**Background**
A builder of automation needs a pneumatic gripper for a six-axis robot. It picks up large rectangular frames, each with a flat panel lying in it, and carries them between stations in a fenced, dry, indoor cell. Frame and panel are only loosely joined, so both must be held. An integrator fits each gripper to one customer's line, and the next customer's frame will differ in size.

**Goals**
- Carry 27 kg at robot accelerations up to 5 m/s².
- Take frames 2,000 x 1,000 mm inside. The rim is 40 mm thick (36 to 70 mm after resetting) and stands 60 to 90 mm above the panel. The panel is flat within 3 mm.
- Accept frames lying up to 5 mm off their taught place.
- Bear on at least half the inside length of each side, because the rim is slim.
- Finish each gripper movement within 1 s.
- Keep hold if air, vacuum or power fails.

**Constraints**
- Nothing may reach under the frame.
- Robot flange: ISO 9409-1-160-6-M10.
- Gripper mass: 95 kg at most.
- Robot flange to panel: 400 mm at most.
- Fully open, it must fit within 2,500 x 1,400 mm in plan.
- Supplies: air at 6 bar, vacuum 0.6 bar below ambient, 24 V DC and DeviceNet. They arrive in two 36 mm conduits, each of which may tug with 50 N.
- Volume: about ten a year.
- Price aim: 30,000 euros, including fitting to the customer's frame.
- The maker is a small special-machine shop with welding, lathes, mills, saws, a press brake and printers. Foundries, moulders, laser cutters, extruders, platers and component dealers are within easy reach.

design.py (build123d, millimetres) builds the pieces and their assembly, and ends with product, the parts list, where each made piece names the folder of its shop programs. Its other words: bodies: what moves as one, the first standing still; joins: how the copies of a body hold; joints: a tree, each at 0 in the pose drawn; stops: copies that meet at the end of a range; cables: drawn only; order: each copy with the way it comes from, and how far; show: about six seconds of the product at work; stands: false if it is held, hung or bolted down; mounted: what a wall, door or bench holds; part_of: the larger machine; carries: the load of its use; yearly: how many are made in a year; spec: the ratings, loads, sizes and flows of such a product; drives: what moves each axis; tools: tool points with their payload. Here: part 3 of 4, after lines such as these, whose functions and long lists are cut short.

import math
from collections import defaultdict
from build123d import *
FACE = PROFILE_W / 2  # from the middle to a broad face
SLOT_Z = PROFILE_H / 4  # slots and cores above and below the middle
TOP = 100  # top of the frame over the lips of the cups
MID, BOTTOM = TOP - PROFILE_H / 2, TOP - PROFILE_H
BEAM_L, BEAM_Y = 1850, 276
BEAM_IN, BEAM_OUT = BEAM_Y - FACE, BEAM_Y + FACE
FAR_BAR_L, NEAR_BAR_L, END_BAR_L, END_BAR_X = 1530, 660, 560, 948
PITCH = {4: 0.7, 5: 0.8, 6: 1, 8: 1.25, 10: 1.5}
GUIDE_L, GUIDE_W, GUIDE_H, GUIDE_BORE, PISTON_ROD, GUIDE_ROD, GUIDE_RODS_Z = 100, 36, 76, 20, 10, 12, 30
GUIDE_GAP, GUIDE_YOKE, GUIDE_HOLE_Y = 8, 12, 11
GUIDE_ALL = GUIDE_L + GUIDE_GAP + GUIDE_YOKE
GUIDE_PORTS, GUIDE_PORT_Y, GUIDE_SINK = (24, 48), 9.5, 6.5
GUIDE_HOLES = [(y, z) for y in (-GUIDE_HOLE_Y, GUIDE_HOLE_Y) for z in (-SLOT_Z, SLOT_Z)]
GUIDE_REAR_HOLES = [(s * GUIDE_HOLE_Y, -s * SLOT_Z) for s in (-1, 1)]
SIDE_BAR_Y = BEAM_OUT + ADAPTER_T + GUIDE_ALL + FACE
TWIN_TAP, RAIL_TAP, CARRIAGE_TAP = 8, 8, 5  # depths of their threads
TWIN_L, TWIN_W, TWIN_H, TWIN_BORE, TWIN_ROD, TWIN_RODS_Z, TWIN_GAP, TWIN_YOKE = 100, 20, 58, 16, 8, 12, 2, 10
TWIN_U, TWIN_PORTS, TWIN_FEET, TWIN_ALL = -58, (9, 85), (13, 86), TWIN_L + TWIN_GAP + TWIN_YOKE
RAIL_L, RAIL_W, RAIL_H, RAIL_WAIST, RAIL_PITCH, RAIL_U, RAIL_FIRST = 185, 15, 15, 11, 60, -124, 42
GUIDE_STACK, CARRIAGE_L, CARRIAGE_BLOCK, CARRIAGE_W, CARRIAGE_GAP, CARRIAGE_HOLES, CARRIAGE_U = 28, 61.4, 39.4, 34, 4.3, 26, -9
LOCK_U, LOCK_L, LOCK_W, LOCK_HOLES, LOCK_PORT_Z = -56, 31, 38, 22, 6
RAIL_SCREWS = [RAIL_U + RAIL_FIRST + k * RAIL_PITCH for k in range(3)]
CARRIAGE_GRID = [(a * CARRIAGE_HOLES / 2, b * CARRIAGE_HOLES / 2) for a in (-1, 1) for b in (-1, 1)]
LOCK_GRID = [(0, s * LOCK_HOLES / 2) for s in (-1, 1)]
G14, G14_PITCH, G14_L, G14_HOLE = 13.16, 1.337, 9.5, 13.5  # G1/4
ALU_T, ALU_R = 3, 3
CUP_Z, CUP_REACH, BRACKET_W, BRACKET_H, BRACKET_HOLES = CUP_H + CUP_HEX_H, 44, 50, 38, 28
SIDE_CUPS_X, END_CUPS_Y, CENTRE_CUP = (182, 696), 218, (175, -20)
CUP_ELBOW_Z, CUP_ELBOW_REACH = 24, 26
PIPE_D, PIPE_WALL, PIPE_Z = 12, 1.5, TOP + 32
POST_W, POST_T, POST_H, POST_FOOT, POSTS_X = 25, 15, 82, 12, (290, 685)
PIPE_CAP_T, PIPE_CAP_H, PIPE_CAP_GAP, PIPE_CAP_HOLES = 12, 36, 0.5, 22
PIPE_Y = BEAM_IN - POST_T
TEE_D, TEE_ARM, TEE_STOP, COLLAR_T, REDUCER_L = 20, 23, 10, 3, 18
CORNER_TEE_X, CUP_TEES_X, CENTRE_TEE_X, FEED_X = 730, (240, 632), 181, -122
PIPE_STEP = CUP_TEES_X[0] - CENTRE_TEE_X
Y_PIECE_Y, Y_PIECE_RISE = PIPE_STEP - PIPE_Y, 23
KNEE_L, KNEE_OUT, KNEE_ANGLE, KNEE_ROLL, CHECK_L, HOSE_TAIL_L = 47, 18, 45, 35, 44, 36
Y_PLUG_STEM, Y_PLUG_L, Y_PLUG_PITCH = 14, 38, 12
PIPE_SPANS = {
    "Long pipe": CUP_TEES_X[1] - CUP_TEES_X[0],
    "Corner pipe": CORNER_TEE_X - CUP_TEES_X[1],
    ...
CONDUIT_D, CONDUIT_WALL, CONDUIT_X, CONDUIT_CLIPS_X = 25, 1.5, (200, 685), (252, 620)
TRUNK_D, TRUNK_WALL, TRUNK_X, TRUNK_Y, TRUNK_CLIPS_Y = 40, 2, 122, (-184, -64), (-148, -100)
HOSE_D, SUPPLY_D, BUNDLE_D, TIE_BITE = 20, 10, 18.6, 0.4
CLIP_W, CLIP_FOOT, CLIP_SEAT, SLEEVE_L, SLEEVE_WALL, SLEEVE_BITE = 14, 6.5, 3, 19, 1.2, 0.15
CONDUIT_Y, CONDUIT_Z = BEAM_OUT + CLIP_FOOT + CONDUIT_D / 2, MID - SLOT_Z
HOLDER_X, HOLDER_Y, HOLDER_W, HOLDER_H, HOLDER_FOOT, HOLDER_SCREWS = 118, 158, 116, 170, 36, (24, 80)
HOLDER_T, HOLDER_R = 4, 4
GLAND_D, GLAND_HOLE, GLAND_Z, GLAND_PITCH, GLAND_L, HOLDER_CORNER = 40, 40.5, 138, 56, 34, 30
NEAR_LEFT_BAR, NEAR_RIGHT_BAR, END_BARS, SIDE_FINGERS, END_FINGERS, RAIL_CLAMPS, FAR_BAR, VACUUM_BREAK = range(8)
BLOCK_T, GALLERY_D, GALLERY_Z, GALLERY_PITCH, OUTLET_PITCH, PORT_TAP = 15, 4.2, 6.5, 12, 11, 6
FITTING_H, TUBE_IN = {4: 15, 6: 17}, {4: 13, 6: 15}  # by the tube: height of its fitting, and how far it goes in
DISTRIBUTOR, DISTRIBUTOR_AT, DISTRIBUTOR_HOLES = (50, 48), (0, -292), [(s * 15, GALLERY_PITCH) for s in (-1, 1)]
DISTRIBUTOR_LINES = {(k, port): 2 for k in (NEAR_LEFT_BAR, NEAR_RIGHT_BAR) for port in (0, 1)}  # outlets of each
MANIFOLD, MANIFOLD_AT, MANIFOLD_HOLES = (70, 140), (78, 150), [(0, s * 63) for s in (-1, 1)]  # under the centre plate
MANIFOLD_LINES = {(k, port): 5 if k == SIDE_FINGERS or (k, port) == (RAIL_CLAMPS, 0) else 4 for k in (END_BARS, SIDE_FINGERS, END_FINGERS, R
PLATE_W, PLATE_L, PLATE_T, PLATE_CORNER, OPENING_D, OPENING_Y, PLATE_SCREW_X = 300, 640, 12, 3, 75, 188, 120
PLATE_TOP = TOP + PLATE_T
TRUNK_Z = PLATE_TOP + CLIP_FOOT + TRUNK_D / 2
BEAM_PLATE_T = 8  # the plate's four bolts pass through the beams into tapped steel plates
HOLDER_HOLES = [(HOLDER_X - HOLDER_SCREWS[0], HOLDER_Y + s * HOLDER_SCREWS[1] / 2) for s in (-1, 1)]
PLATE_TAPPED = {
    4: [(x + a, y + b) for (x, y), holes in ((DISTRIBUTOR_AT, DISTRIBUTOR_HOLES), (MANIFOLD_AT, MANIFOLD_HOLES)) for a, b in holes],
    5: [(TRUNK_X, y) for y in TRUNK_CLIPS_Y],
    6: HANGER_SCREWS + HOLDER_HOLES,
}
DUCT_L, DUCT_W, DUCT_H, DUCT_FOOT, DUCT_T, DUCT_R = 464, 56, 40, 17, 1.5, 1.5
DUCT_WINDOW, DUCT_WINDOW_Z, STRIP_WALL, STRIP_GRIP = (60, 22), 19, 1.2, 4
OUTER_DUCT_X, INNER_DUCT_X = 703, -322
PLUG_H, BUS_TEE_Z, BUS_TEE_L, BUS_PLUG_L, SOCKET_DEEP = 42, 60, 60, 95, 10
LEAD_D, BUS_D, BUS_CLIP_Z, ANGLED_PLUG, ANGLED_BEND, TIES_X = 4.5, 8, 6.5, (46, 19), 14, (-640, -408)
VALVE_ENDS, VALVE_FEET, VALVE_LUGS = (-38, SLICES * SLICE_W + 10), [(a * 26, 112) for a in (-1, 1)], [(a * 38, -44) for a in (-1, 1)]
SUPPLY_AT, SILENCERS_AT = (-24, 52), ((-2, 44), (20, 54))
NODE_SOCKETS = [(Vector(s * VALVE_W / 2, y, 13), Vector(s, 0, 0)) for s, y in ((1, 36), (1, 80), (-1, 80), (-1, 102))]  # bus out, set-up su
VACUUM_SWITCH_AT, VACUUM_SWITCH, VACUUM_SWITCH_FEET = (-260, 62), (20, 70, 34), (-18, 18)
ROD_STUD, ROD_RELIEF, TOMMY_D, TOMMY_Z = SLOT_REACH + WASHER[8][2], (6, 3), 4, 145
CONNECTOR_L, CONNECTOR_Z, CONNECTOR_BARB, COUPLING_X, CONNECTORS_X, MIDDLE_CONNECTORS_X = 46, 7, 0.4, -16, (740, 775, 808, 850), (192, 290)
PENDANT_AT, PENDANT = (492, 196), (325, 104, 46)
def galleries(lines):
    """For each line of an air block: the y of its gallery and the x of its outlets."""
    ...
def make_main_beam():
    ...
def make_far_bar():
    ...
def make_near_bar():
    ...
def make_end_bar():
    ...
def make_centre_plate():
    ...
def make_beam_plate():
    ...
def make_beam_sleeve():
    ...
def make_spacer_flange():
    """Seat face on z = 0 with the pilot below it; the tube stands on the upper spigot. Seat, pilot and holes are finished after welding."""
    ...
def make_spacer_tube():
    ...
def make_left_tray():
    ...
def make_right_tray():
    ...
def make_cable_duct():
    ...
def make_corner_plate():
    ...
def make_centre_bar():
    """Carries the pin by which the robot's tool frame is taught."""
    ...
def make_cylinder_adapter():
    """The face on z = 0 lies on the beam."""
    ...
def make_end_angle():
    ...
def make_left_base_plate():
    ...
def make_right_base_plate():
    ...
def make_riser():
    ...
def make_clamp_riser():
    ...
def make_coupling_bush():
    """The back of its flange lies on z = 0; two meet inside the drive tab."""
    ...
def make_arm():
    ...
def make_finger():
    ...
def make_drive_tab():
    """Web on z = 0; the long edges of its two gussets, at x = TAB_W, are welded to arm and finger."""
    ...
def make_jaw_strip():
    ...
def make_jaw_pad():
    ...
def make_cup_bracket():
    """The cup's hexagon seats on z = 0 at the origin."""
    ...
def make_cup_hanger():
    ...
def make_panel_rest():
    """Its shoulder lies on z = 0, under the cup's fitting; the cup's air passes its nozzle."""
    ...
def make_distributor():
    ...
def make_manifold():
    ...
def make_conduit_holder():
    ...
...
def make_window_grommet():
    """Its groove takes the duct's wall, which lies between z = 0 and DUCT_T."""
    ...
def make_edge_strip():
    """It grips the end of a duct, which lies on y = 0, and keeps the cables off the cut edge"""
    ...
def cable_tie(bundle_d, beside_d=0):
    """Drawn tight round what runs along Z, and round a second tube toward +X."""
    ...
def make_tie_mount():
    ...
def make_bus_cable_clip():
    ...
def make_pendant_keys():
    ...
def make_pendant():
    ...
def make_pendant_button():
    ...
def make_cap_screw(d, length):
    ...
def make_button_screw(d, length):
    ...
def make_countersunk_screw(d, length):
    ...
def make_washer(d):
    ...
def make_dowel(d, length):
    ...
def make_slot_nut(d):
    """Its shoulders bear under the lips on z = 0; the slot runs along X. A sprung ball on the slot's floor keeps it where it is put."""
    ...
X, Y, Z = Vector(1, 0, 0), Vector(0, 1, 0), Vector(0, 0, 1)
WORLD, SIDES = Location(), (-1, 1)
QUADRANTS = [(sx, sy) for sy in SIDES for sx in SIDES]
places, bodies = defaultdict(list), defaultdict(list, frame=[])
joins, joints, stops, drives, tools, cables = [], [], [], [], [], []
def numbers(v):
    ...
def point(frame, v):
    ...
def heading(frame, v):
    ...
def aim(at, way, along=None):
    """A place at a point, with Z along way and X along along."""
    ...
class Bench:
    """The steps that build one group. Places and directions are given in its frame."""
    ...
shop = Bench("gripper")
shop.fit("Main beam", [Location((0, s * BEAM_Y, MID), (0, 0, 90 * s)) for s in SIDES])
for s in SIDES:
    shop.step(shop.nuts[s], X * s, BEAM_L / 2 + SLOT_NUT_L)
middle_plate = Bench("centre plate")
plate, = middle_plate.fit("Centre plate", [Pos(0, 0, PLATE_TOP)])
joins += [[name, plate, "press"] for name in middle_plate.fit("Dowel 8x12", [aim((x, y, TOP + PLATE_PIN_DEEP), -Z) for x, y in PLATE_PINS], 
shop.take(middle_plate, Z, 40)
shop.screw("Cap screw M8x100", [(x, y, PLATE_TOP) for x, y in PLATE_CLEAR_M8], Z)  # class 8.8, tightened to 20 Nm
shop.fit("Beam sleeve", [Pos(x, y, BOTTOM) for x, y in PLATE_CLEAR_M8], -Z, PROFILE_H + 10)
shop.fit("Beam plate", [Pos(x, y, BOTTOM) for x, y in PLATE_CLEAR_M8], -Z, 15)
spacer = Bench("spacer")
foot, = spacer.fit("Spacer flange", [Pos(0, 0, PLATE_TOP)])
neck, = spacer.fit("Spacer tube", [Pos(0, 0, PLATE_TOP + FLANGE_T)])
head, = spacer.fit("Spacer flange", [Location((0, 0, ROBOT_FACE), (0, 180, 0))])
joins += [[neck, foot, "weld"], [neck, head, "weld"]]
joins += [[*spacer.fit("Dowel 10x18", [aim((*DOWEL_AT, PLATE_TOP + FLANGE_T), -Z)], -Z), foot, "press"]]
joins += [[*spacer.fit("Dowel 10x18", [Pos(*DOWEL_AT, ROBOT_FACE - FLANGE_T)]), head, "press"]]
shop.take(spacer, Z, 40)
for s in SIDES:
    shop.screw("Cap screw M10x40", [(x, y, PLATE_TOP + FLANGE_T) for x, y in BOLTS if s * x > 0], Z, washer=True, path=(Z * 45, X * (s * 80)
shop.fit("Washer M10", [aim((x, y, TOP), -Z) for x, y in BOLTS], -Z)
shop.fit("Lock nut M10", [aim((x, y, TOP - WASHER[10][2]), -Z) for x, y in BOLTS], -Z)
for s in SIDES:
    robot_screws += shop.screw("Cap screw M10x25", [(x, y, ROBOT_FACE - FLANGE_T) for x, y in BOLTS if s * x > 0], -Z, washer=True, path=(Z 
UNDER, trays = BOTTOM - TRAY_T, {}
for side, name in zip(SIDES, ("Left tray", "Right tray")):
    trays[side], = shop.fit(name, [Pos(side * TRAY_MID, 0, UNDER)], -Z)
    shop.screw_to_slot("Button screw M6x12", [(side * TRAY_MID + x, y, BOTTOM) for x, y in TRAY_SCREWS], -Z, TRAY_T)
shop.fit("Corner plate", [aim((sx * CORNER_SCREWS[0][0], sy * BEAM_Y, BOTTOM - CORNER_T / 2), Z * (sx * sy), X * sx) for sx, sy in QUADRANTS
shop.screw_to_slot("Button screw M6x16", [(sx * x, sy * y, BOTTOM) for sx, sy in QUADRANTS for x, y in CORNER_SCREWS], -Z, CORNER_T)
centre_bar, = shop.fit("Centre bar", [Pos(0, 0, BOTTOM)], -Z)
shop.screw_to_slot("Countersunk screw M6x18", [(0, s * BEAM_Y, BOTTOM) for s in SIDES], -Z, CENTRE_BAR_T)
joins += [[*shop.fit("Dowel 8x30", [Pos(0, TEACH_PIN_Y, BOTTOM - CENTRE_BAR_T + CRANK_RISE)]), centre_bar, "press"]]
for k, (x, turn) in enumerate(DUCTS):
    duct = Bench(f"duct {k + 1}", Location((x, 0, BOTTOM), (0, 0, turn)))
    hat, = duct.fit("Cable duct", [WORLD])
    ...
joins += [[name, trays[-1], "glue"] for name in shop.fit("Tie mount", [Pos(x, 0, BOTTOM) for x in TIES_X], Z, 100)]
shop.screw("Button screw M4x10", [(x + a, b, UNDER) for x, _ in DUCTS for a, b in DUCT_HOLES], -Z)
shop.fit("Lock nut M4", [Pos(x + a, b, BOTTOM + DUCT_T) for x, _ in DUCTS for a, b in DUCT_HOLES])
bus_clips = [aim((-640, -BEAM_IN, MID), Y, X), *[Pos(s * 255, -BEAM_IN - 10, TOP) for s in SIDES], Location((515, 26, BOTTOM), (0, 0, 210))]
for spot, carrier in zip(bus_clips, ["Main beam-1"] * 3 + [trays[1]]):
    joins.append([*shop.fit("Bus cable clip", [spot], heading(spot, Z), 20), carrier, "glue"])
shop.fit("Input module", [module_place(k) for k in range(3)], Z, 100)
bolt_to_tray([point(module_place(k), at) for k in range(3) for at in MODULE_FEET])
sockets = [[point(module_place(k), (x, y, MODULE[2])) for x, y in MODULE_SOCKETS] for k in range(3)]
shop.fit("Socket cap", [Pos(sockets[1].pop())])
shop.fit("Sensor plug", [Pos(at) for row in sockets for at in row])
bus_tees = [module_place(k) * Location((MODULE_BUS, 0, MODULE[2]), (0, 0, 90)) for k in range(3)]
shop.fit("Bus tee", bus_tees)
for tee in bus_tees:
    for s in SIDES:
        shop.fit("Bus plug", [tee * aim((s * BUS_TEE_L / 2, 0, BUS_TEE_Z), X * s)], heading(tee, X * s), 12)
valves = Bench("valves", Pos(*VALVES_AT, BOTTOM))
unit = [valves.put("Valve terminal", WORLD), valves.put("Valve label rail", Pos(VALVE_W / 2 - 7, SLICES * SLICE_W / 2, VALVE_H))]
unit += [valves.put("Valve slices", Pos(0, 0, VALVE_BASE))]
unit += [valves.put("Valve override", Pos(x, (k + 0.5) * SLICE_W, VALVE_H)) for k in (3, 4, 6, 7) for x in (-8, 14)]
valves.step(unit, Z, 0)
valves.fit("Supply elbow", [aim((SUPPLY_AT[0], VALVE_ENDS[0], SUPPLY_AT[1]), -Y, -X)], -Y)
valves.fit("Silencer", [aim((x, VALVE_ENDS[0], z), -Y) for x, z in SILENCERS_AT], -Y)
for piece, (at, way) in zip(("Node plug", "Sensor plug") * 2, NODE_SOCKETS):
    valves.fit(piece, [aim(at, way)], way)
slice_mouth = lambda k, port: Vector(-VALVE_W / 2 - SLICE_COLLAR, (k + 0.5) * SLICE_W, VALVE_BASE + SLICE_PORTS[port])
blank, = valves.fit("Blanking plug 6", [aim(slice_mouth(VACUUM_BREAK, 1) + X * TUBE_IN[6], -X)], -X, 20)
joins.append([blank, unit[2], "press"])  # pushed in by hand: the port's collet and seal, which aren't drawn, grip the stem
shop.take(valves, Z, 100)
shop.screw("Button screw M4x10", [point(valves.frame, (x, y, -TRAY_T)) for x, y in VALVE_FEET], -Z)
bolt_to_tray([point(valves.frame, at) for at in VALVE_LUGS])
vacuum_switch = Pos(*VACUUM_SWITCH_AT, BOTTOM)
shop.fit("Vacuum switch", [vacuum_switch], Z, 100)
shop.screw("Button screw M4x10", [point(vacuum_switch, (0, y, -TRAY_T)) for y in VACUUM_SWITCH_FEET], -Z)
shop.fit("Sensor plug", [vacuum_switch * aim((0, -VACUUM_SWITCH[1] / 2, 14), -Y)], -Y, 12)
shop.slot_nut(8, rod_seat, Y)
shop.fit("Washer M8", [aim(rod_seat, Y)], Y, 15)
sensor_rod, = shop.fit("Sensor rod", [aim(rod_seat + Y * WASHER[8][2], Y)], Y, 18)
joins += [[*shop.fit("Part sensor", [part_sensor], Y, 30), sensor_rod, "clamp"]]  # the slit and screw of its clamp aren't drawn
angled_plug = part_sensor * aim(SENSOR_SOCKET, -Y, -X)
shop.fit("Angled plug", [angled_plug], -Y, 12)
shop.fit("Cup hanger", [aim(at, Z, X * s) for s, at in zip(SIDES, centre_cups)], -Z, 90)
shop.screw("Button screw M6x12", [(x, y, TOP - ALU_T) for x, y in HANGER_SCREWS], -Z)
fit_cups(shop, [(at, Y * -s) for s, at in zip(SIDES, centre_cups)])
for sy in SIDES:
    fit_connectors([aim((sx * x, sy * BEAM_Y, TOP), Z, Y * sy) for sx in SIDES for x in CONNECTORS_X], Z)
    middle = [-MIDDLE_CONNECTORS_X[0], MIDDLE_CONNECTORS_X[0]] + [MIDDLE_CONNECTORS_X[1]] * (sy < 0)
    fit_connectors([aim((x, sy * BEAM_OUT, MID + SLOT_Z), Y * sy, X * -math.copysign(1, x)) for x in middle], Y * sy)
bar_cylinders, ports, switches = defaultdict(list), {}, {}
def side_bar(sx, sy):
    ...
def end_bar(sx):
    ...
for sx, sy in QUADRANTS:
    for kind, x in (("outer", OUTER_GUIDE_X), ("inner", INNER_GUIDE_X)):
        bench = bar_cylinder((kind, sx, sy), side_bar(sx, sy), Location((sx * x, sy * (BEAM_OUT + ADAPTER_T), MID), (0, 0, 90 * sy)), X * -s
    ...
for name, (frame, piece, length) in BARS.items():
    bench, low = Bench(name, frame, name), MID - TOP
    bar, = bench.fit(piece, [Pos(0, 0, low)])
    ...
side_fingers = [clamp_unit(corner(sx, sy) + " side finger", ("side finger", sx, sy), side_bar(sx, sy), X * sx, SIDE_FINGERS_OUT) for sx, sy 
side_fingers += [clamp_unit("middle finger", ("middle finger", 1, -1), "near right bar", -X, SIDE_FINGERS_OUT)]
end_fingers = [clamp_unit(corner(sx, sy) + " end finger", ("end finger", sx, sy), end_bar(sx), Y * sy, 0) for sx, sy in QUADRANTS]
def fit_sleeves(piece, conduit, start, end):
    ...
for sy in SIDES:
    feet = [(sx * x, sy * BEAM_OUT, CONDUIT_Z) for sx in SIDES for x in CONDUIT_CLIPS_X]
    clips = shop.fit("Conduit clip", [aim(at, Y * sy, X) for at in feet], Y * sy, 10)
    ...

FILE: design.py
clips = shop.fit("Large clip", [aim((x, y, PLATE_TOP), Z, Y) for x, y in PLATE_TAPPED[5]])
shop.screw("Button screw M5x12", [(x, y, PLATE_TOP + CLIP_SEAT) for x, y in PLATE_TAPPED[5]], Z)
trunk, = shop.fit("Short conduit", [aim((TRUNK_X, TRUNK_Y[0], TRUNK_Z), Y)])
joins += [[trunk, name, "snap"] for name in clips]
fit_sleeves("Large sleeve", trunk, *[Vector(TRUNK_X, y, TRUNK_Z) for y in TRUNK_Y])

# Air blocks
inlets, outlets = {}, {}


def fit_air_block(piece, frame, size, lines, screws, test_ports):
    """The inlets face +X. The other end of each gallery has a screw plug, or a plugged fitting for a gauge."""
    bench, rows, end = Bench(piece.lower(), frame), galleries(lines), size[0] / 2
    row_of = lambda x, way: [aim((x, y, GALLERY_Z), way) for y, _ in rows.values()]
    bench.fit(piece, [WORLD])
    bench.fit("Port fitting 4", [Pos(x, y, BLOCK_T) for y, row in rows.values() for x in row], Z, 6)
    bench.fit("Port fitting 6", row_of(end, X), X, 6)
    backs = bench.fit("Port fitting 6" if test_ports else "Screw plug", row_of(-end, -X), -X, 6)
    if test_ports:
        blanks = bench.fit("Blanking plug 6", row_of(TUBE_IN[6] - FITTING_H[6] - end, -X), -X, 20)
        joins.extend([*pair, "press"] for pair in zip(blanks, backs))  # pushed in by hand and gripped by the fitting's collet
    shop.take(bench, heading(frame, Z), 100)
    shop.at(frame, "frame").screw("Cap screw M4x25", [(x, y, BLOCK_T) for x, y in screws], Z)
    for line, (y, row) in rows.items():
        inlets[line] = ("frame", point(frame, (end + FITTING_H[6], y, GALLERY_Z)), -X)
        outlets[line] = [("frame", point(frame, (x, y, BLOCK_T + FITTING_H[4])), heading(frame, Z)) for x in row]


fit_air_block("Distributor", Pos(*DISTRIBUTOR_AT, PLATE_TOP), DISTRIBUTOR, DISTRIBUTOR_LINES, DISTRIBUTOR_HOLES, True)
fit_air_block("Manifold", aim((*MANIFOLD_AT, TOP), -Z, X), MANIFOLD, MANIFOLD_LINES, MANIFOLD_HOLES, False)


# Vacuum ring main: two runs are pushed together, joined by the cross pipes and lowered between the beams
collets = {}


def socket_key(at, way):
    return tuple(numbers(Vector(at) + way))


def fit_sockets(bench, piece, collet, spot, mouths, way):
    """A push-in fitting; mouths: the centre and direction of each socket."""
    fitting = bench.put(piece, spot)
    own = {socket_key(at, w): bench.put(collet, aim(at + w * TEE_ARM, w)) for at, w in mouths}
    collets.update(own)
    joins.extend([name, fitting, "press"] for name in own.values())  # a collet is captive in its socket as sold
    bench.step([fitting, *own.values()], way, 30)


def push_in(bench, piece, at, way):
    name, = bench.fit(piece, [aim(at + way * TEE_STOP, way)], way, 30)
    grips.append((name, socket_key(at, way)))
    return name


def fit_pipe(bench, at, way, span):
    piece = next(name for name, length in PIPE_SPANS.items() if length == span)
    grips.append((push_in(bench, piece, at, way), socket_key(at + way * span, -way)))


runs, grips, reducers = {}, [], {}
for sy in SIDES:
    run = runs[sy] = Bench(("near" if sy < 0 else "far") + " run")
    row = sorted([s * x for s in SIDES for x in (CORNER_TEE_X, *CUP_TEES_X)] + [FEED_X, CENTRE_TEE_X] + [-CENTRE_TEE_X] * (sy > 0))
    for k, x in enumerate(row):
        at, branch = Vector(x, sy * PIPE_Y, PIPE_Z), Y * (sy if abs(x) in CUP_TEES_X else -sy)
        fit_sockets(run, "Pipe tee", "Tee collet", aim(at, Z, X * branch.Y), [(at, w) for w in (X, -X, branch)], X)
        if x != FEED_X:
            reducers[x, sy] = push_in(run, "Reducer", at, X * math.copysign(1, x) if abs(x) == CORNER_TEE_X else branch)
        if k + 1 < len(row):
            fit_pipe(run, at, X, row[k + 1] - x)
    seats = [Vector(sx * x, sy * PIPE_Y, PIPE_Z) for sx in SIDES for x in POSTS_X]
    run.fit("Pipe post", [aim(at, Y * -sy, X * sy) for at in seats], Y * sy)
    run.fit("Pipe cap", [aim(at - Y * (sy * PIPE_CAP_GAP), Y * sy, X) for at in seats], Y * -sy)
    run.screw("Cap screw M4x20", [at - Y * (sy * (PIPE_CAP_GAP + PIPE_CAP_T)) + Z * (s * PIPE_CAP_HOLES / 2) for at in seats for s in SIDES], Y * -sy)
ring, inlet = runs[-1], Vector(FEED_X, Y_PIECE_Y, PIPE_Z)
for x, span in ((-CORNER_TEE_X, PIPE_SPANS["Cross pipe"]), (CORNER_TEE_X, PIPE_SPANS["Cross pipe"]), (FEED_X, PIPE_STEP)):
    fit_pipe(ring, Vector(x, -PIPE_Y, PIPE_Z), Y, span)
fit_sockets(ring, "Y piece", "Y collet", Pos(inlet), [(inlet, -Y), (inlet, Y), (inlet + Z * Y_PIECE_RISE, Y)], Y)
fit_pipe(ring, inlet, Y, PIPE_SPANS["Centre cross pipe"])
roll, upper = math.radians(KNEE_ROLL), inlet + Z * Y_PIECE_RISE
feeder = Bench("vacuum inlet", aim(upper + Y * TEE_STOP, Y, (-math.cos(roll), 0, math.sin(roll))))
grips.append((*feeder.fit("Hose elbow", [WORLD]), socket_key(upper, Y)))
feeder.fit("Vacuum check valve", [aim(KNEE_SEAT, KNEE_WAY)], KNEE_WAY, 12)
feeder.fit("Hose tail", [aim(KNEE_SEAT + KNEE_WAY * CHECK_L, KNEE_WAY)], KNEE_WAY, 12)
ring.take(feeder, Y, 30)
reach = TEE_ARM + COLLAR_T + REDUCER_L
y_plug = aim((CENTRE_TEE_X, PIPE_Y - reach + Y_PLUG_STEM, PIPE_Z), -Y, X)
joins.append([*runs[1].fit("Y plug", [y_plug], -Y, 20), reducers[CENTRE_TEE_X, 1], "press"])  # pushed in by hand and gripped by the reducer's collet
ring.take(runs[1], Y, 30)
joins += [[collets[key], name, "clamp"] for name, key in grips]
shop.take(ring, Z, 320)
for sy in SIDES:
    shop.screw_to_slot("Cap screw M6x25", [(sx * x, sy * BEAM_IN, MID + SLOT_Z) for sx in SIDES for x in POSTS_X], Y * -sy, POST_T, path=(Y * (-sy * 60), Z * 120))

# The robot's conduits end in a holder behind the spacer
shop.fit("Conduit holder", [Pos(HOLDER_X, HOLDER_Y, PLATE_TOP)])
shop.screw("Button screw M6x14", [(x, y, PLATE_TOP + HOLDER_T) for x, y in HOLDER_HOLES], Z)
glands = [Vector(HOLDER_X, HOLDER_Y + s * GLAND_PITCH / 2, PLATE_TOP + GLAND_Z) for s in SIDES]
shop.fit("Conduit gland", [aim(at, X) for at in glands], X, 20)
shop.fit("Gland nut", [aim(at - X * HOLDER_T, -X, Z) for at in glands], -X, 15)

# The robot's teach pendant lies on the right tray during set-up, and is taken off before the robot moves
pendant = Pos(*PENDANT_AT, BOTTOM)
unit = [shop.put("Pendant", pendant), shop.put("Pendant keys", pendant), shop.put("Pendant button", pendant * Pos(128, 41, PENDANT[2] + 10))]
shop.step(unit, Z, 0)
shop.leave_by(Y * -45, Z * 150)
joins.append([unit[0], trays[1], "rests"])


# ---------------------------------------------------------------- tubes and cables
# Supply rails, all from the robot's cell, whose fence keeps hands away from the moving bars and fingers:
#   air 6 bar, 7 litres a cycle: 10 mm tube in the far conduit -> valve terminal -> 6 mm lines -> distributor and manifold -> 4 mm tubes -> throttles.
#     Slices 1 to 8: near left bar, near right bar, end bars, side fingers, end fingers, rail clamps, far bar, vacuum break. Springs return every valve.
#     Bars: 5/3 valves with exhausted centre. Without current both sides vent: a bar stops, presses no more, and gives way to a hand.
#     The throttles have no check and meter the air going in as well as out, so a cylinder that starts from vented runs no faster than its buffers bear.
#     Fingers: the same valves with piloted check valves, which shut as the centre vents and keep the grip; a push button on each bleeds it for service.
#     Rail clamps: two 3/2 valves, side and end. When air or power fails they vent, and the clamps lock.
#   vacuum 0.6 bar below ambient, from the cell's pump: grey hose in the near conduit -> check valve -> ring main -> 8 mm tubes -> 14 cups, each behind a nozzle.
#     If pump or hose fails, the check valve keeps the vacuum in ring and cups (0.85 litres). Only the vacuum break, a throttled 2/2 valve that is shut without current, lets the panel go.
#   24 V 1.5 A for logic and sensors, fused in the cell, with the bus (DeviceNet): far conduit -> the valve terminal's node -> violet cable -> right, near left and far left module.
#   24 V 0.5 A for the valve coils (1 W each), fused in the cell: far conduit -> valve terminal. The cell's emergency stop cuts this rail, and so every drive.
# Inputs: the two switches of each cylinder -> switch connector -> grey cable -> one socket.
#   Far left module: the eight cylinders of the left corners. Right module: those of the right corners.
#   Near left module: the four inner bar cylinders, the middle finger, the vacuum switch and the part sensor.
BLUE, GREY, BLACK, VIOLET = "#1496dc plastic", "#8fa3b0 plastic", "black rubber", "#9a6aa8 plastic"


def cable(d, finish, *stations):
    """Each station is a point on the frame, (body, point), or (body, point, direction)."""
    full = [("frame", s) if isinstance(s, Vector) or not isinstance(s[0], str) else s for s in stations]
    spots, through = [Vector(s[1]) for s in full], []
    for k, s in enumerate(full):
        legs = [(b - a).normalized() for a, b in zip(spots[max(k - 1, 0):k + 1], spots[max(k - 1, 0) + 1:k + 2])]
        way = Vector(s[2]) if len(s) > 2 else sum(legs, Vector())
        through.append([s[0], [round(c, 1) for c in spots[k]], [round(c, 3) for c in way.normalized()]])
    cables.append({"d": d, "finish": finish, "through": through})


# Places in a round bundle, from its middle outward
LANES = sorted(((a + b / 2, b * math.sqrt(3) / 2) for a in range(-3, 4) for b in range(-3, 4)), key=lambda at: (round(math.hypot(*at), 3), math.atan2(at[1], at[0])))
TUBE_PITCH = 4.1


def bundle(line, k, pitch=TUBE_PITCH):
    """The stations of lane k along a line of (point, direction)."""
    (a, b), out, across = LANES[k], [], None
    for at, way in line:
        way = Vector(way).normalized()
        across = (Z.cross(way) if across is None else across - way * across.dot(way)).normalized()
        out.append(("frame", Vector(at) + (across * a + way.cross(across) * b) * pitch, way))
    return out


def through_trunk(across, up):
    """Two stations, from the trunk's far end to its near end."""
    return [(Vector(TRUNK_X + across, y, TRUNK_Z + up), -Y) for y in (TRUNK_Y[1] + 4, TRUNK_Y[0] - 4)]


# From the manifold 19 tubes run through the trunk to the near side, and 24 up through the plate's opening to the far side
near_line = [((122, 68, 42), (0.7, -0.7, 0)), ((174, 30, 80), (0.3, -0.35, 0.9)), ((160, -12, 130), (-0.65, -0.7, 0.2)), *through_trunk(0, -7), ((120, -243, 154), (-0.1, -1, 0))]
far_line = [((32, 180, 40), (-1, 0.3, 0)), ((0, OPENING_Y, 76), Z), ((0, OPENING_Y + 2, 122), (0, 0.15, 1)), ((0, 238, 164), Y)]
free_lanes = {sy: sorted((bundle(line, k) for k in range(count)), key=lambda lane: lane[-1][1].X) for sy, line, count in ((-1, near_line, 19), (1, far_line, 24))}


def feed(line, sx, sy):
    """A 4 mm tube's stations from a free outlet of its line toward a corner, as far as the beam."""
    start = outlets[line].pop(-1 if sy < 0 else 0)
    if line in DISTRIBUTOR_LINES:
        return [start, ("frame", start[1] + Vector(sx * 16, -13, 19), (sx * 0.8, -0.6, 0))]
    return [start, *free_lanes[sy].pop(-1 if sx > 0 else 0)]


def tie(piece, place):
    shop.steps.append({"put": [shop.put(piece, place)], "in_place": "tied"})


def plugged(seat, way, length):
    """A cable's stations from the contacts of a socket out through its plug."""
    return [("frame", seat - way * SOCKET_DEEP, way), ("frame", seat + way * length, way)]


def backward(stations):
    return [(body, at, -way) for body, at, way in reversed(stations)]

def signal(module, socket, duct_x, sy, k, *onward):
    """A grey cable from a socket through a duct's window and out of its end."""
    seat = sockets[module][socket]
    toward, axis = math.copysign(1, duct_x - seat.X), BOTTOM + DUCT_WINDOW_Z
    window_x, floor = duct_x - toward * DUCT_W / 2, Vector(duct_x + (k - 2) * 6, 0, BOTTOM + 12)
    tied = [TIES_X[module]] if module < len(TIES_X) else []
    gap = abs((tied + [window_x])[0] - seat.X)
    crest = Vector(seat.X + toward * min(28, gap / 3), seat.Y * 0.85, seat.Z + PLUG_H + 38)
    slope = [(seat.X + toward * 0.62 * gap, seat.Y * 0.3, axis + 26)] * bool(tied)
    entry = bundle([((x, 0, axis), X * toward) for x in tied + [window_x]], socket, LEAD_D + 0.1)
    inside = [("frame", floor + Y * (sy * 65), Y * sy), ("frame", floor + Y * (sy * (DUCT_L / 2 - 8)) + Z * 4, Y * sy)]
    cable(LEAD_D, GREY, *plugged(seat, Z, PLUG_H), crest, *slope, *entry, *inside, *onward)


for sx, sy in QUADRANTS:
    q = lambda x, y, z: Vector(sx * x, sy * y, z)
    side, end = side_bar(sx, sy), end_bar(sx)
    main = [(q(66, 334, 128), q(1, 0.3, -0.15)), (q(130, 350, 128), q(1, 0.1, -0.1)), (q(164, 338, 88), q(0.3, -0.35, -1))]
    main += [(q(x, CONDUIT_Y, CONDUIT_Z), q(1, 0, 0)) for x in (CONDUIT_X[0] - 2, CONDUIT_X[1] + 2)]
    rise = [(q(712, 324, 70), Z), (q(712, 316, 114), q(0.1, 0, 1)), (q(734, 318, 146), q(1, 0.15, 0.5))]
    outer, ends, fingers, end_finger = (ports[kind, sx, sy] for kind in ("outer", "end", "side finger", "end finger"))
    before = lambda port, far: (port[0], port[1] - port[2] * far, port[2])
    routes = {  # beyond the tie, each tube to a clamp unit lies in a bow that pays out its bar's stroke
        (END_FINGERS, 0): [q(756, 306, 190), (end, q(836, 288, 218)), end_finger[0]],
        (END_FINGERS, 1): [q(790, 299, 168), (end, q(860, 262, 190)), (end, q(920, 220, 188)), (end, q(962, 220, 182)), end_finger[1]],
        (RAIL_CLAMPS, 1): [q(764, 312, 146), q(792, 266, 152), (end, q(822, 282, 142)), (end, q(840, 302, 138)), end_finger[2]],
        (END_BARS, 0): [q(768, 336, 140), q(800, 338, 113), ends[0]],
        (END_BARS, 1): [q(784, 330, 136), q(820, 344, 113), ends[1]],
        (SIDE_FINGERS, 0): [q(750, 328, 188), (side, q(766, 344, 194)), fingers[0]],
        (SIDE_FINGERS, 1): [q(748, 350, 172), (side, q(726, 400, 190)), (side, q(700, 445, 183)), (side, q(714, 470, 178)), fingers[1]],
        (RAIL_CLAMPS, 0): [q(778, 312, 136), (side, q(802, 322, 136)), fingers[2]],
    }
    for k, (line, route) in enumerate(routes.items()):
        lane = bundle(main + rise, k)
        if sy < 0:  # the trunk lies right of the middle
            lane = bundle([((136, -304, 140), (0.35, -1, -0.5))], k) + lane[2:] if sx > 0 else bundle([((98, -296, 144), (-0.7, -0.8, -0.3)), ((40, -332, 128), (-1, -0.2, 0))], k) + lane
        cable(4, BLUE, *feed(line, sx, sy), *lane, *route)
    tie("Bundle tie", aim(*rise[1], Y * -sy))
    valve = FAR_BAR if sy > 0 else NEAR_LEFT_BAR if sx < 0 else NEAR_RIGHT_BAR
    for k, port in enumerate(outer):
        cable(4, BLUE, *feed((valve, k), sx, sy), *bundle(main, k + len(routes)), ("frame", Vector(sx * 704, port[1].Y - sy * 4 * k, 80), Z), port)
    for k, port in enumerate(ports["inner", sx, sy]):
        cable(4, BLUE, *feed((valve, k), sx, sy), q(48, 336 + 14 * k, 122), before(port, 18), port)

    # Vacuum branches
    slant = q(1, 1, 0).normalized()
    cup_y, cup_z = SIDE_BAR_Y - FACE - CUP_REACH, CUP_Z + ALU_T + CUP_ELBOW_Z
    for tee_x, cup_x, toward in zip(CUP_TEES_X, SIDE_CUPS_X, (1, -1)):
        cable(8, BLUE, ("frame", q(tee_x, PIPE_Y + reach, PIPE_Z), q(0, 1, 0)), q(tee_x + toward * 15, 337, 146), (side, q(tee_x + toward * 17, 382, 117)), (side, q(cup_x + toward * CUP_ELBOW_REACH, cup_y, cup_z), q(-toward, 0, 0)))
    cable(8, BLUE, ("frame", q(CORNER_TEE_X + reach, PIPE_Y, PIPE_Z), q(1, 0, 0)), q(798, 230, 134), (end, q(816, 170, 128)), (end, q(839, 162, 105)), (end, q(END_BAR_X - FACE - CUP_REACH, END_CUPS_Y, cup_z) - slant * CUP_ELBOW_REACH, slant))

    # Switch leads, and the grey cables to the modules
    plug = lambda k, s=1: ("frame", q(CONNECTORS_X[k], BEAM_Y + s * CONNECTOR_L / 2, TOP + CONNECTOR_Z), q(0, 1, 0))
    for k in range(2):
        cable(2.5, BLACK, plug(0), q(722 - 3 * k, 320, 126), q(712 - 3 * k, 322, 168), q(742 - 5 * k, 340, 184), *switches["side finger", sx, sy][k])
        cable(2.5, BLACK, plug(1), q(780, 320 + 3 * k, 102), switches["outer", sx, sy][k] + q(16, 0, 12), ("frame", switches["outer", sx, sy][k], q(-1, 0, 0)))
        cable(2.5, BLACK, plug(2), q(806, 330 + 3 * k, 98), switches["end", sx, sy][k] + q(-8, 16, 8), ("frame", switches["end", sx, sy][k], q(0, -1, 0)))
        cable(2.5, BLACK, plug(3), ("frame", q(840, 313, 122), q(-1, 0, 1)), q(818 - 3 * k, 294, 144), q(832 - 3 * k, 274, 166), *switches["end finger", sx, sy][k])
        cable(2.5, BLACK, ("frame", q(MIDDLE_CONNECTORS_X[0] - CONNECTOR_L / 2, BEAM_OUT + CONNECTOR_Z, MID + SLOT_Z), q(-1, 0, 0)), q(152 + 2 * k, 314 + 4 * k, 72 - 2 * k), ("frame", switches["inner", sx, sy][k], q(-1, 0, 0)))
    for k, x in enumerate(CONNECTORS_X):
        signal(0 if sx < 0 else 2, k + (4 if sy * -sx < 0 else 0), sx * OUTER_DUCT_X, sy, 2 + sx * (k - 1), ("frame", q(738, 246, 42 + 4 * k), q(1, 0, 0.4)), q(max(x - 12, 756), 222, 80), plug(k, -1))


def middle_signal(socket, k, x, sy):
    """From the inner duct along the inside of a beam, and over it to a connector on its outside."""
    sx, out = math.copysign(1, x), abs(x) + CONNECTOR_L / 2
    along = [("frame", (-286, sy * 246, 46 + 5 * k), X)] + [("frame", (x - 30, sy * 246, 46 + 5 * k), X)] * (x > 0)
    over = [(sx * (out + 8 + 14 * (x < 0)), sy * 240, 84), (sx * (out + 14), sy * 272, 114), (sx * (out + 24), sy * 302, 99)]
    signal(1, socket, INNER_DUCT_X, sy, k + 2, *along, *over, ("frame", (sx * out, sy * (BEAM_OUT + CONNECTOR_Z), MID + SLOT_Z), X * -sx))


for socket, (k, x, sy) in enumerate([(0, -MIDDLE_CONNECTORS_X[0], -1), (1, MIDDLE_CONNECTORS_X[0], -1), (2, MIDDLE_CONNECTORS_X[1], -1), (0, -MIDDLE_CONNECTORS_X[0], 1), (1, MIDDLE_CONNECTORS_X[0], 1)]):
    middle_signal(socket, k, x, sy)
around = ("frame", (-286, -246, 32), X)
signal(1, 5, INNER_DUCT_X, -1, 1, around, (-256, -205, 26), (-260, -90, 28), *backward(plugged(point(vacuum_switch, (0, -VACUUM_SWITCH[1] / 2, 14)), -Y, PLUG_H)))
bent = [((ANGLED_PLUG[0], 0, ANGLED_PLUG[1]), -X), ((ANGLED_BEND, 0, ANGLED_PLUG[1]), -X), ((0, 0, ANGLED_PLUG[1] - ANGLED_BEND), -Z), ((0, 0, -SOCKET_DEEP), -Z)]
signal(1, 6, INNER_DUCT_X, -1, 0, around, (-256, -215, 52), (-252, -172, 86), *[("frame", point(angled_plug, at), heading(angled_plug, way)) for at, way in bent])

# Middle finger
middle, right = ports["middle finger", 1, -1], "near right bar"
cable(4, BLUE, *feed((RAIL_CLAMPS, 0), -1, -1), (110, -286, 156), (right, (50, -302, 152)), middle[2])
cable(4, BLUE, *feed((SIDE_FINGERS, 0), -1, -1), (114, -288, 166), (right, (76, -330, 212)), middle[0])
cable(4, BLUE, *feed((SIDE_FINGERS, 1), -1, -1), (128, -340, 204), (right, (178, -440, 192)), (right, (158, -470, 178)), middle[1])
for k in range(2):
    start = ("frame", (MIDDLE_CONNECTORS_X[1] - CONNECTOR_L / 2, -BEAM_OUT - CONNECTOR_Z, MID + SLOT_Z), -X)
    cable(2.5, BLACK, start, (245, -316 - 5 * k, 90), (190, -318 - 5 * k, 116), (132, -322, 170), *switches["middle finger", 1, -1][k])

# Valve terminal to the air blocks
valve_port = lambda k, port: ("frame", point(valves.frame, slice_mouth(k, port)), -X)
for line, (across, up) in zip(DISTRIBUTOR_LINES, ((-14, 2), (-9, 9), (9, 9), (14, 2))):
    way_in = [("frame", (196, -14 - across, 140 + up), (-1, -0.1, 0.4))] + [("frame", *station) for station in through_trunk(across, up)]
    cable(6, BLUE, valve_port(*line), *way_in, ("frame", (104 + across, -243, 156 + up), (-0.3, -1, -0.1)), inlets[line])
for k, line in enumerate(MANIFOLD_LINES):
    under_plate = bundle([((222, 52, 74), (-1, 0.1, 0)), ((170, 68, 77), (-0.65, 0.75, 0.05))], k, 6.1)
    beside = [("frame", inlets[line][1] + Vector(24, -24, -8), (-0.1, 1, 0.3))] * (k > 1)
    cable(6, BLUE, valve_port(*line), *under_plate, *beside, inlets[line])

# Centre cups, vacuum switch and vacuum break
branch = lambda x, sy: ("frame", (x, sy * (PIPE_Y - reach), PIPE_Z), Y * -sy)
cable(8, BLUE, branch(CENTRE_TEE_X, -1), (176, -120, 104), ("frame", (CENTRE_CUP[0], CENTRE_CUP[1] - CUP_ELBOW_REACH, cup_z), Y))
cable(8, BLUE, branch(-CENTRE_TEE_X, 1), (-177, 100, 104), ("frame", (-CENTRE_CUP[0], CENTRE_CUP[1] + CUP_ELBOW_REACH, cup_z), -Y))
switch_port = point(vacuum_switch, (VACUUM_SWITCH[0] / 2 + 12, VACUUM_SWITCH[1] / 2 - 9, VACUUM_SWITCH[2] - 7))
to_switch, to_break = (("frame", point(y_plug, (s * Y_PLUG_PITCH / 2, 0, Y_PLUG_L)), -Y) for s in SIDES)
cable(6, BLUE, to_switch, (170, 110, 118), (164, 60, 102), (136, 42, 86), (70, 40, 70), (-120, 88, 58), ("frame", switch_port, -X))
cable(6, BLUE, to_break, (196, 126, 120), (262, 96, 82), ("frame", valve_port(VACUUM_BREAK, 0)[1], X))

# The robot's two conduits, and what they bring
LOOPS = [
    [(235, 97, 247), (271, 22, 229), (253, -49, 220), (206, -94, 238), (137, -106, 301), (70, -100, 452), (23, -100, 620)],
    [(262, 134, 246), (309, 24, 228), (282, -73, 199), (202, -118, 202), (108, -107, 273), (34, -100, 440), (-13, -100, 620)],
]
for gland, loop in zip(glands, LOOPS):
    cable(36, "black plastic", ("frame", gland + X * 6, X), ("frame", gland + X * (GLAND_L + 4), X), *loop)
hose_way = heading(feeder.frame, KNEE_WAY)
hose_tail = point(feeder.frame, KNEE_SEAT) + hose_way * (CHECK_L + HOSE_TAIL_L)
tied = [aim(at, way, Z.cross(way)) for at, way in (((-135, 108, 234), Vector(-0.7, -0.68, -0.2)), (hose_tail + hose_way * 16, -hose_way))]


def tied_run(across):
    first, last = (("frame", point(place, X * across), heading(place, Z)) for place in tied)
    return [first, ("frame", Vector(-198, 22, 221) + X * across, (-0.3, -1, -0.18)), last]


for place in tied:
    tie("Hose tie", place)
cable(HOSE_D, "#8c9296 plastic", ("frame", glands[0], -X), (-20, 146, 248), *tied_run(0), ("frame", hose_tail, -hose_way))
supply = point(valves.frame, (SUPPLY_AT[0] - 28, VALVE_ENDS[0] - 18, SUPPLY_AT[1]))
cable(SUPPLY_D, BLUE, ("frame", glands[1], -X), (-20, 156, 228), *tied_run((HOSE_D + SUPPLY_D) / 2), (-148, -60, 180), (-103, -126, 164), (-56, -232, 164), (10, -266, 164), (80, -246, 172),
      *[("frame", at, Y) for at, _ in reversed(through_trunk(0, 12))], (158, -19, 150), (227, -56, 109), ("frame", supply, X))

node, set_up, bus_in, coils = (plugged(point(valves.frame, at), way, PLUG_H) for at, way in NODE_SOCKETS)
out_of_gland = lambda across: [("frame", glands[1] + across - X * back, X) for back in (18, 0)]
cable(BUS_D, BLACK, *bus_in, (237, 79, 46), (244, 156, 80), (204, 208, 177), (100, 268, 220), (63, 229, 239), *out_of_gland(Y * 9.5))
cable(LEAD_D, BLACK, *coils, (249, 96, 37), (252, 158, 78), (212, 214, 174), (108, 260, 212), (66, 226, 230), *out_of_gland(Z * -8))


# Three leads trail to the floor, as they do during set-up: violet from the last bus tee, grey from the node, and the pendant's.
# Before the robot moves they are pulled, and a terminating resistor and a cap take the places of the first two.
def bus(k, s):
    return plugged(point(bus_tees[k], (s * BUS_TEE_L / 2, 0, BUS_TEE_Z)), heading(bus_tees[k], X * s), BUS_PLUG_L)


over_end = [("left end bar", at) for at in ((-902, 190, 116), (-985, 160, 110), (-1018, 70, 90), (-1008, 0, 40))]
on_floor = [("frame", (x, y, BUS_D / 2), way) for x, y, way in ((-985, -90, (0.2, -1, 0)), (-915, -330, (1, -1.1, 0)), (-650, -465, (1, -0.6, 0)), (-570, -524, (1, -0.75, 0)))]
clipped = [("frame", point(spot, Z * BUS_CLIP_Z), heading(spot, X)) for spot in bus_clips]
along_beam = [(-700, -142, 104), (-712, -198, 82), clipped[0], (-540, -248, 62), (-420, -244, 94), (-330, -264, 110), clipped[1], (-140, -260, 119), (0, -256, 117),
              (140, -260, 119), clipped[2], (330, -265, 106), (450, -254, 108), (500, -226, 106)]
cable(BUS_D, VIOLET, *bus(0, -1), (-803, 181, 114), *over_end, *on_floor)
cable(BUS_D, VIOLET, *bus(0, 1), (-312, 104, 110), (-280, 18, 110), (-310, -72, 110), *backward(bus(1, -1)))
cable(BUS_D, VIOLET, *bus(1, 1), *along_beam, *backward(bus(2, -1)))
cable(BUS_D, VIOLET, *bus(2, 1), (522, 108, 94), (552, 104, 54), (552, 58, 30), clipped[3], *backward(node))
cable(LEAD_D, GREY, *set_up, (449, 37, 47), (432, -20, 78), (386, -127, 118), (331, -263, 146), (right, (255, -399, 128)), (right, (216, -495, 104)), (right, (204, -530, 45)), ("frame", (205, -590, LEAD_D / 2), -Y))
cable(11, "#5d6b72 plastic", ("frame", point(pendant, (-PENDANT[0] / 2, -10, 28)), -X), (266, 129, 104), (274, -83, 148), (262, -250, 160),
      (right, (240, -440, 140)), (right, (216, -510, 92)), (right, (192, -545, 25)), ("frame", (176, -595, 5.5), (-0.3, -1, 0)))


def copies(piece, shape):
    return [place * shape for place in places[piece]]


if __name__ == "__main__":
    assembly = Compound(children=[
        *copies("Main beam", make_main_beam()),  # Main beam
        *copies("Far bar", make_far_bar()),  # Far bar
        *copies("Near bar", make_near_bar()),  # Near bar
        *copies("End bar", make_end_bar()),  # End bar
        *copies("Centre plate", make_centre_plate()),  # Centre plate
        *copies("Beam plate", make_beam_plate()),  # Beam plate
        *copies("Beam sleeve", make_beam_sleeve()),  # Beam sleeve
        *copies("Spacer flange", make_spacer_flange()),  # Spacer flange
        *copies("Spacer tube", make_spacer_tube()),  # Spacer tube
        *copies("Left tray", make_left_tray()),  # Left tray
        *copies("Right tray", make_right_tray()),  # Right tray
        *copies("Cable duct", make_cable_duct()),  # Cable duct
        *copies("Corner plate", make_corner_plate()),  # Corner plate
        *copies("Centre bar", make_centre_bar()),  # Centre bar
        *copies("Cylinder adapter", make_cylinder_adapter()),  # Cylinder adapter
        *copies("End angle", make_end_angle()),  # End angle
        *copies("Left base plate", make_left_base_plate()),  # Left base plate
        *copies("Right base plate", make_right_base_plate()),  # Right base plate
        *copies("Riser", make_riser()),  # Riser
        *copies("Clamp riser", make_clamp_riser()),  # Clamp riser
        *copies("Coupling bush", make_coupling_bush()),  # Coupling bush
        *copies("Arm", make_arm()),  # Arm
        *copies("Finger", make_finger()),  # Finger
        *copies("Drive tab", make_drive_tab()),  # Drive tab
        *copies("Jaw strip", make_jaw_strip()),  # Jaw strip
        *copies("Jaw pad", make_jaw_pad()),  # Jaw pad
        *copies("Cup bracket", make_cup_bracket()),  # Cup bracket
        *copies("Cup hanger", make_cup_hanger()),  # Cup hanger
        *copies("Panel rest", make_panel_rest()),  # Panel rest
        *copies("Distributor", make_distributor()),  # Distributor
        *copies("Manifold", make_manifold()),  # Manifold
        *copies("Conduit holder", make_conduit_holder()),  # Conduit holder
        *copies("Pipe post", make_pipe_post()),  # Pipe post
        *copies("Pipe cap", make_pipe_cap()),  # Pipe cap
        *copies("Long pipe", make_long_pipe()),  # Long pipe
        *copies("Corner pipe", make_corner_pipe()),  # Corner pipe
        *copies("Stub pipe", make_stub_pipe()),  # Stub pipe
        *copies("Feed pipe", make_feed_pipe()),  # Feed pipe
        *copies("Middle pipe", make_middle_pipe()),  # Middle pipe
        *copies("Cross pipe", make_cross_pipe()),  # Cross pipe
        *copies("Centre cross pipe", make_centre_cross_pipe()),  # Centre cross pipe
        *copies("Long conduit", make_long_conduit()),  # Long conduit
        *copies("Short conduit", make_short_conduit()),  # Short conduit
        *copies("Sensor rod", make_sensor_rod()),  # Sensor rod
        *copies("Guided cylinder", make_guided_cylinder()),  # Guided cylinder
        *copies("Guided yoke", make_guided_yoke()),  # Guided yoke
        *copies("Twin cylinder", make_twin_cylinder()),  # Twin cylinder
        *copies("Twin yoke", make_twin_yoke()),  # Twin yoke
        *copies("Rail", make_rail()),  # Rail
        *copies("Carriage", make_carriage()),  # Carriage
        *copies("Rail clamp", make_rail_clamp()),  # Rail clamp
        *copies("Cylinder switch", make_cylinder_switch()),  # Cylinder switch
        *copies("Throttle elbow", make_throttle_elbow()),  # Throttle elbow
        *copies("Air fitting", make_push_in_fitting_body()),  # Air fitting
        *copies("Air fitting collar", make_push_in_fitting_collar()),  # Air fitting collar
        *copies("Cup elbow", make_cup_elbow()),  # Cup elbow
        *copies("Supply elbow", make_supply_elbow()),  # Supply elbow
        *copies("Cup fitting", make_cup_fitting()),  # Cup fitting
        *copies("Suction cup", make_suction_cup()),  # Suction cup
        *copies("Pipe tee", make_pipe_tee()),  # Pipe tee
        *copies("Tee collet", make_collet()),  # Tee collet
        *copies("Y piece", make_y_piece()),  # Y piece
        *copies("Y collet", make_collet()),  # Y collet
        *copies("Reducer", make_reducer()),  # Reducer
        *copies("Y plug", make_y_plug()),  # Y plug
        *copies("Hose elbow", make_hose_elbow()),  # Hose elbow
        *copies("Vacuum check valve", make_check_valve()),  # Vacuum check valve
        *copies("Hose tail", make_hose_tail()),  # Hose tail
        *copies("Port fitting 4", make_port_fitting(4)),  # Port fitting 4
        *copies("Port fitting 6", make_port_fitting(6)),  # Port fitting 6
        *copies("Screw plug", make_screw_plug()),  # Screw plug
        *copies("Blanking plug 6", make_blanking_plug(6)),  # Blanking plug 6
        *copies("Conduit clip", make_conduit_clip()),  # Conduit clip
        *copies("Large clip", make_large_clip()),  # Large clip
        *copies("Conduit sleeve", sleeve(CONDUIT_D, CONDUIT_WALL)),  # Conduit sleeve
        *copies("Large sleeve", sleeve(TRUNK_D, TRUNK_WALL)),  # Large sleeve
        *copies("Conduit gland", make_conduit_gland()),  # Conduit gland
        *copies("Gland nut", nut(GLAND_D, 46, 7)),  # Gland nut
        *copies("End cap", make_end_cap()),  # End cap
        *copies("Valve terminal", make_valve_terminal()),  # Valve terminal
        *copies("Valve slices", make_valve_slices()),  # Valve slices
        *copies("Valve override", block(8, 11, 3, 2)),  # Valve override
        *copies("Valve label rail", make_label_rail()),  # Valve label rail
        *copies("Silencer", make_silencer()),  # Silencer
        *copies("Input module", make_input_module()),  # Input module
        *copies("Sensor plug", make_sensor_plug()),  # Sensor plug
        *copies("Node plug", make_node_plug()),  # Node plug
        *copies("Window grommet", make_window_grommet()),  # Window grommet
        *copies("Edge strip", make_edge_strip()),  # Edge strip
        *copies("Tie mount", make_tie_mount()),  # Tie mount
        *copies("Bundle tie", cable_tie(BUNDLE_D)),  # Bundle tie
        *copies("Hose tie", cable_tie(HOSE_D - TIE_BITE, SUPPLY_D)),  # Hose tie
        *copies("Bus cable clip", make_bus_cable_clip()),  # Bus cable clip
        *copies("Socket cap", make_socket_cap()),  # Socket cap
        *copies("Bus tee", make_bus_tee()),  # Bus tee
        *copies("Bus plug", make_bus_plug()),  # Bus plug
        *copies("Switch connector", make_switch_connector()),  # Switch connector
        *copies("Coupling nut", make_coupling_nut()),  # Coupling nut
        *copies("Vacuum switch", make_vacuum_switch()),  # Vacuum switch
        *copies("Part sensor", make_part_sensor()),  # Part sensor
        *copies("Angled plug", make_angled_plug()),  # Angled plug
        *copies("Pendant", make_pendant()),  # Pendant
        *copies("Pendant keys", make_pendant_keys()),  # Pendant keys
        *copies("Pendant button", make_pendant_button()),  # Pendant button
        *copies("Slot nut M5", make_slot_nut(5)),  # Slot nut M5
        *copies("Slot nut M6", make_slot_nut(6)),  # Slot nut M6
        *copies("Slot nut M8", make_slot_nut(8)),  # Slot nut M8
        *copies("Washer M8", make_washer(8)),  # Washer M8
        *copies("Cap screw M8x100", make_cap_screw(8, 100)),  # Cap screw M8x100
        *copies("Dowel 10x18", make_dowel(10, 18)),  # Dowel 10x18
        *copies("Washer M10", make_washer(10)),  # Washer M10
        *copies("Cap screw M10x40", make_cap_screw(10, 40)),  # Cap screw M10x40
        *copies("Lock nut M10", nut(10, 16, 8.4, 3)),  # Lock nut M10
        *copies("Cap screw M10x25", make_cap_screw(10, 25)),  # Cap screw M10x25
        *copies("Button screw M6x12", make_button_screw(6, 12)),  # Button screw M6x12
        *copies("Button screw M6x16", make_button_screw(6, 16)),  # Button screw M6x16
        *copies("Countersunk screw M6x18", make_countersunk_screw(6, 18)),  # Countersunk screw M6x18
        *copies("Dowel 8x30", make_dowel(8, 30)),  # Dowel 8x30
        *copies("Button screw M4x10", make_button_screw(4, 10)),  # Button screw M4x10
        *copies("Lock nut M4", nut(4, 7, 3.2, 1.8)),  # Lock nut M4
        *copies("Cap screw M6x12", make_cap_screw(6, 12)),  # Cap screw M6x12
        *copies("Dowel 6x32", make_dowel(6, 32)),  # Dowel 6x32
        *copies("Dowel 6x24", make_dowel(6, 24)),  # Dowel 6x24
        *copies("Button screw M8x16", make_button_screw(8, 16)),  # Button screw M8x16
        *copies("Washer M6", make_washer(6)),  # Washer M6
        *copies("Cap screw M6x40", make_cap_screw(6, 40)),  # Cap screw M6x40
        *copies("Cap screw M6x35", make_cap_screw(6, 35)),  # Cap screw M6x35
        *copies("Button screw M6x14", make_button_screw(6, 14)),  # Button screw M6x14
        *copies("Cap screw M8x20", make_cap_screw(8, 20)),  # Cap screw M8x20
        *copies("Cap screw M6x16", make_cap_screw(6, 16)),  # Cap screw M6x16
        *copies("Dowel 8x12", make_dowel(8, 12)),  # Dowel 8x12
        *copies("Cap screw M5x10", make_cap_screw(5, 10)),  # Cap screw M5x10
        *copies("Cap screw M4x30", make_cap_screw(4, 30)),  # Cap screw M4x30
        *copies("Cap screw M4x16", make_cap_screw(4, 16)),  # Cap screw M4x16
        *copies("Cap screw M4x25", make_cap_screw(4, 25)),  # Cap screw M4x25
        *copies("Button screw M5x10", make_button_screw(5, 10)),  # Button screw M5x10
        *copies("Button screw M5x8", make_button_screw(5, 8)),  # Button screw M5x8
        *copies("Cap screw M5x14", make_cap_screw(5, 14)),  # Cap screw M5x14
        *copies("Button screw M5x12", make_button_screw(5, 12)),  # Button screw M5x12
        *copies("Cap screw M4x20", make_cap_screw(4, 20)),  # Cap screw M4x20
        *copies("Cap screw M6x25", make_cap_screw(6, 25)),  # Cap screw M6x25
    ])


# ---------------------------------------------------------------- product
def thread(d, start, end, male=False, pitch=None):
    return {"male": male, "d": d, "pitch": pitch or PITCH[d], "from": list(start), "to": list(end)}


def made(name, material, finish, *threads):
    return {name: {"folder": name.lower().replace(" ", "_"), "material": material, "finish": finish, **({"threads": list(threads)} if threads else {})}}


def bought(name, sold_as, material, finish, grams, *threads, **more):
    return {name: {"bought": sold_as, "material": material, "finish": finish, "grams": grams, **({"threads": list(threads)} if threads else {}), **more}}


PROFILE, PLATE, SHEET, STEEL, TURNED = "aluminium 6063-T6", "aluminium 6061-T6", "aluminium 5052-H32", "mild steel S235", "free-cutting steel 11SMnPb30"
GUIDED = "guided air cylinder 20 x 50, guide rods 12 mm in plain bearings, side load 100 N, magnetic piston, 188 N at 6 bar"
TWIN = "twin-rod air cylinder 16 x 50, magnetic piston, 241 N at 6 bar"
RAIL = f"profile rail and carriage 15, standard, {RAIL_L} long, tapped from below, 11.4 kN"
CUP = "bellows suction cup 62 mm, 2.5 folds, silicone, G1/4 male, 100 N"
FITTING = "push-in pneumatic fitting M5, 4 mm tube, straight, 10 bar"
TEE, Y_FITTING = "push-in tee, 12 mm tube, 10 bar and vacuum", "push-in Y fitting, 12 mm tube, 10 bar and vacuum"

VALVES = ("pneumatic valve terminal, 6 spring-centred 5/3 valves with exhausted centre (2 with piloted check valves and bleed buttons), "
          "1 double 3/2 valve, 1 throttled 2/2 valve for vacuum, bus node, 24 V DC 8 W, IP65")
CONNECTOR, TEACH = "sensor Y connector M8, 4 pins, 30 V 3 A, with slot clip", "robot teach pendant"
M12_PLUG = thread(12, (0, 0, 0), (0, 0, -8), True, 1)
M5_STUD, G14_STUD = thread(5, (0, 0, 0), (0, 0, -4), True), thread(G14, (0, 0, 0), (0, 0, -G14_L), True, G14_PITCH)
m12 = lambda start, way: thread(12, start, Vector(start) + way * 10, pitch=1)
LOCK_FOOT = -GUIDE_STACK
STANDARDS = {"Cap screw": "ISO4762", "Button screw": "ISO7380", "Countersunk screw": "ISO10642", "Lock nut": "ISO10511", "Washer": "ISO7089", "Dowel": "ISO2338"}

pieces = {
    **made("Main beam", PROFILE, "aluminium"),
    **made("Far bar", PROFILE, "aluminium"),
    **made("Near bar", PROFILE, "aluminium"),
    **made("End bar", PROFILE, "aluminium"),
    **made("Centre plate", PLATE, "aluminium"),
    **made("Beam plate", STEEL, "zinc steel", thread(8, (0, 0, 0), (0, 0, -BEAM_PLATE_T))),
    **made("Beam sleeve", "structural steel S355", "zinc steel"),
    **made("Spacer flange", STEEL, "zinc steel"),
    **made("Spacer tube", STEEL, "zinc steel"),
    **made("Left tray", SHEET, "aluminium"),
    **made("Right tray", SHEET, "aluminium"),
    **made("Cable duct", SHEET, "aluminium"),
    **made("Corner plate", PLATE, "aluminium"),
    **made("Centre bar", PLATE, "black paint"),
    **made("Cylinder adapter", PLATE, "aluminium"),
    **made("End angle", PROFILE, "aluminium"),
    **made("Left base plate", PLATE, "aluminium"),
    **made("Right base plate", PLATE, "aluminium"),
    **made("Riser", PLATE, "aluminium"),
    **made("Clamp riser", PLATE, "black anodised"),
    **made("Coupling bush", TURNED, "zinc steel"),
    **made("Arm", STEEL, "zinc steel"),
    **made("Finger", STEEL, "zinc steel"),
    **made("Drive tab", STEEL, "zinc steel"),
    **made("Jaw strip", PLATE, "aluminium"),
    **made("Jaw pad", "rubber NBR", "black rubber"),
    **made("Cup bracket", SHEET, "aluminium"),
    **made("Cup hanger", SHEET, "aluminium"),
    **made("Panel rest", "acetal (POM)", "white plastic"),
    **made("Distributor", PLATE, "black anodised"),
    **made("Manifold", PLATE, "black anodised"),
    **made("Conduit holder", SHEET, "aluminium"),
    **made("Pipe post", PLATE, "aluminium"),
    **made("Pipe cap", "acetal (POM)", "black plastic"),
    **{k: v for name in PIPE_SPANS for k, v in made(name, PROFILE, "aluminium").items()},
    **made("Long conduit", "PVC", "#c3c7cf plastic"),
    **made("Short conduit", "PVC", "#c3c7cf plastic"),
    **made("Sensor rod", TURNED, "zinc steel", thread(8, (0, 0, -ROD_RELIEF[1]), (0, 0, -ROD_STUD), True)),
    **bought("Guided cylinder", GUIDED, "aluminium", "aluminium", 560, *[thread(5, (x, GUIDE_PORT_Y, GUIDE_H / 2), (x, GUIDE_PORT_Y, GUIDE_H / 2 - 5.5)) for x in GUIDE_PORTS],
             *[thread(6, (0, y, z), (12, y, z)) for y, z in GUIDE_REAR_HOLES]),
    **bought("Guided yoke", GUIDED, "steel", "ground steel", 300, *[thread(6, (GUIDE_ALL, y, z), (GUIDE_ALL - GUIDE_YOKE, y, z)) for y, z in GUIDE_HOLES]),
    **bought("Twin cylinder", TWIN, "aluminium", "aluminium", 210, *[thread(5, (x, 0, TWIN_H), (x, 0, TWIN_H - 5.5)) for x in TWIN_PORTS], *[thread(5, (x, 0, 0), (x, 0, TWIN_TAP)) for x in TWIN_FEET]),
    **bought("Twin yoke", TWIN, "steel", "ground steel", 110, thread(5, (TWIN_ALL, 0, TWIN_H / 2), (TWIN_ALL - TWIN_YOKE + 1, 0, TWIN_H / 2))),
    **bought("Rail", RAIL, "bearing steel", "ground steel", 268, *[thread(5, (u - RAIL_U, 0, 0), (u - RAIL_U, 0, -RAIL_TAP)) for u in RAIL_SCREWS]),
    **bought("Carriage", RAIL, "bearing steel", "ground steel", 180, *[thread(4, (a, b, -GUIDE_STACK), (a, b, CARRIAGE_TAP - GUIDE_STACK)) for a, b in CARRIAGE_GRID]),
    **bought("Rail clamp", "pneumatic rail clamp size 15, spring-applied, opens at 5.5 bar, holds 400 N", "aluminium", "black paint", 150,
             *[thread(4, (x, y, LOCK_FOOT), (x, y, LOCK_FOOT + CARRIAGE_TAP)) for x, y in LOCK_GRID], thread(5, (-LOCK_L / 2, 0, LOCK_FOOT + LOCK_PORT_Z), (6 - LOCK_L / 2, 0, LOCK_FOOT + LOCK_PORT_Z))),
    **bought("Cylinder switch", "magnetic cylinder sensor for a 4 mm groove, with clamp screw, 24 V DC PNP", "PA6", BLUE, 2),
    **bought("Throttle elbow", "flow control elbow M5 that throttles both ways, 4 mm tube, 10 bar", "brass", "black plastic", 6, M5_STUD),
    **bought("Air fitting", FITTING, "brass", "nickel", 7.6, M5_STUD),
    **bought("Air fitting collar", FITTING, "POM", "#1673cf plastic", 0.14),
    **bought("Cup elbow", "push-in elbow G1/4 female, 8 mm tube, 10 bar and vacuum", "brass", "black plastic", 22, thread(G14, (0, 0, 0), (0, 0, G14_L), False, G14_PITCH)),
    **bought("Supply elbow", "push-in elbow G1/4, 10 mm tube, 10 bar", "brass", "black plastic", 24, G14_STUD),
    **bought("Cup fitting", CUP, "brass", "nickel", 25, thread(G14, (0, 0, 0), (0, 0, G14_L), True, G14_PITCH)),
    **bought("Suction cup", CUP, "silicone rubber", "#b4b8b6 plastic", 26, flexible=True),
    **bought("Pipe tee", TEE, "PBT", "black plastic", 26),
    **bought("Tee collet", TEE, "POM", "#1673cf plastic", 1.2, flexible=True),
    **bought("Y piece", Y_FITTING, "PBT", "black plastic", 36),
    **bought("Y collet", Y_FITTING, "POM", "#1673cf plastic", 1.2, flexible=True),
    **bought("Reducer", "push-in reducer, 12 mm stem, 8 mm tube", "brass", "nickel", 14),
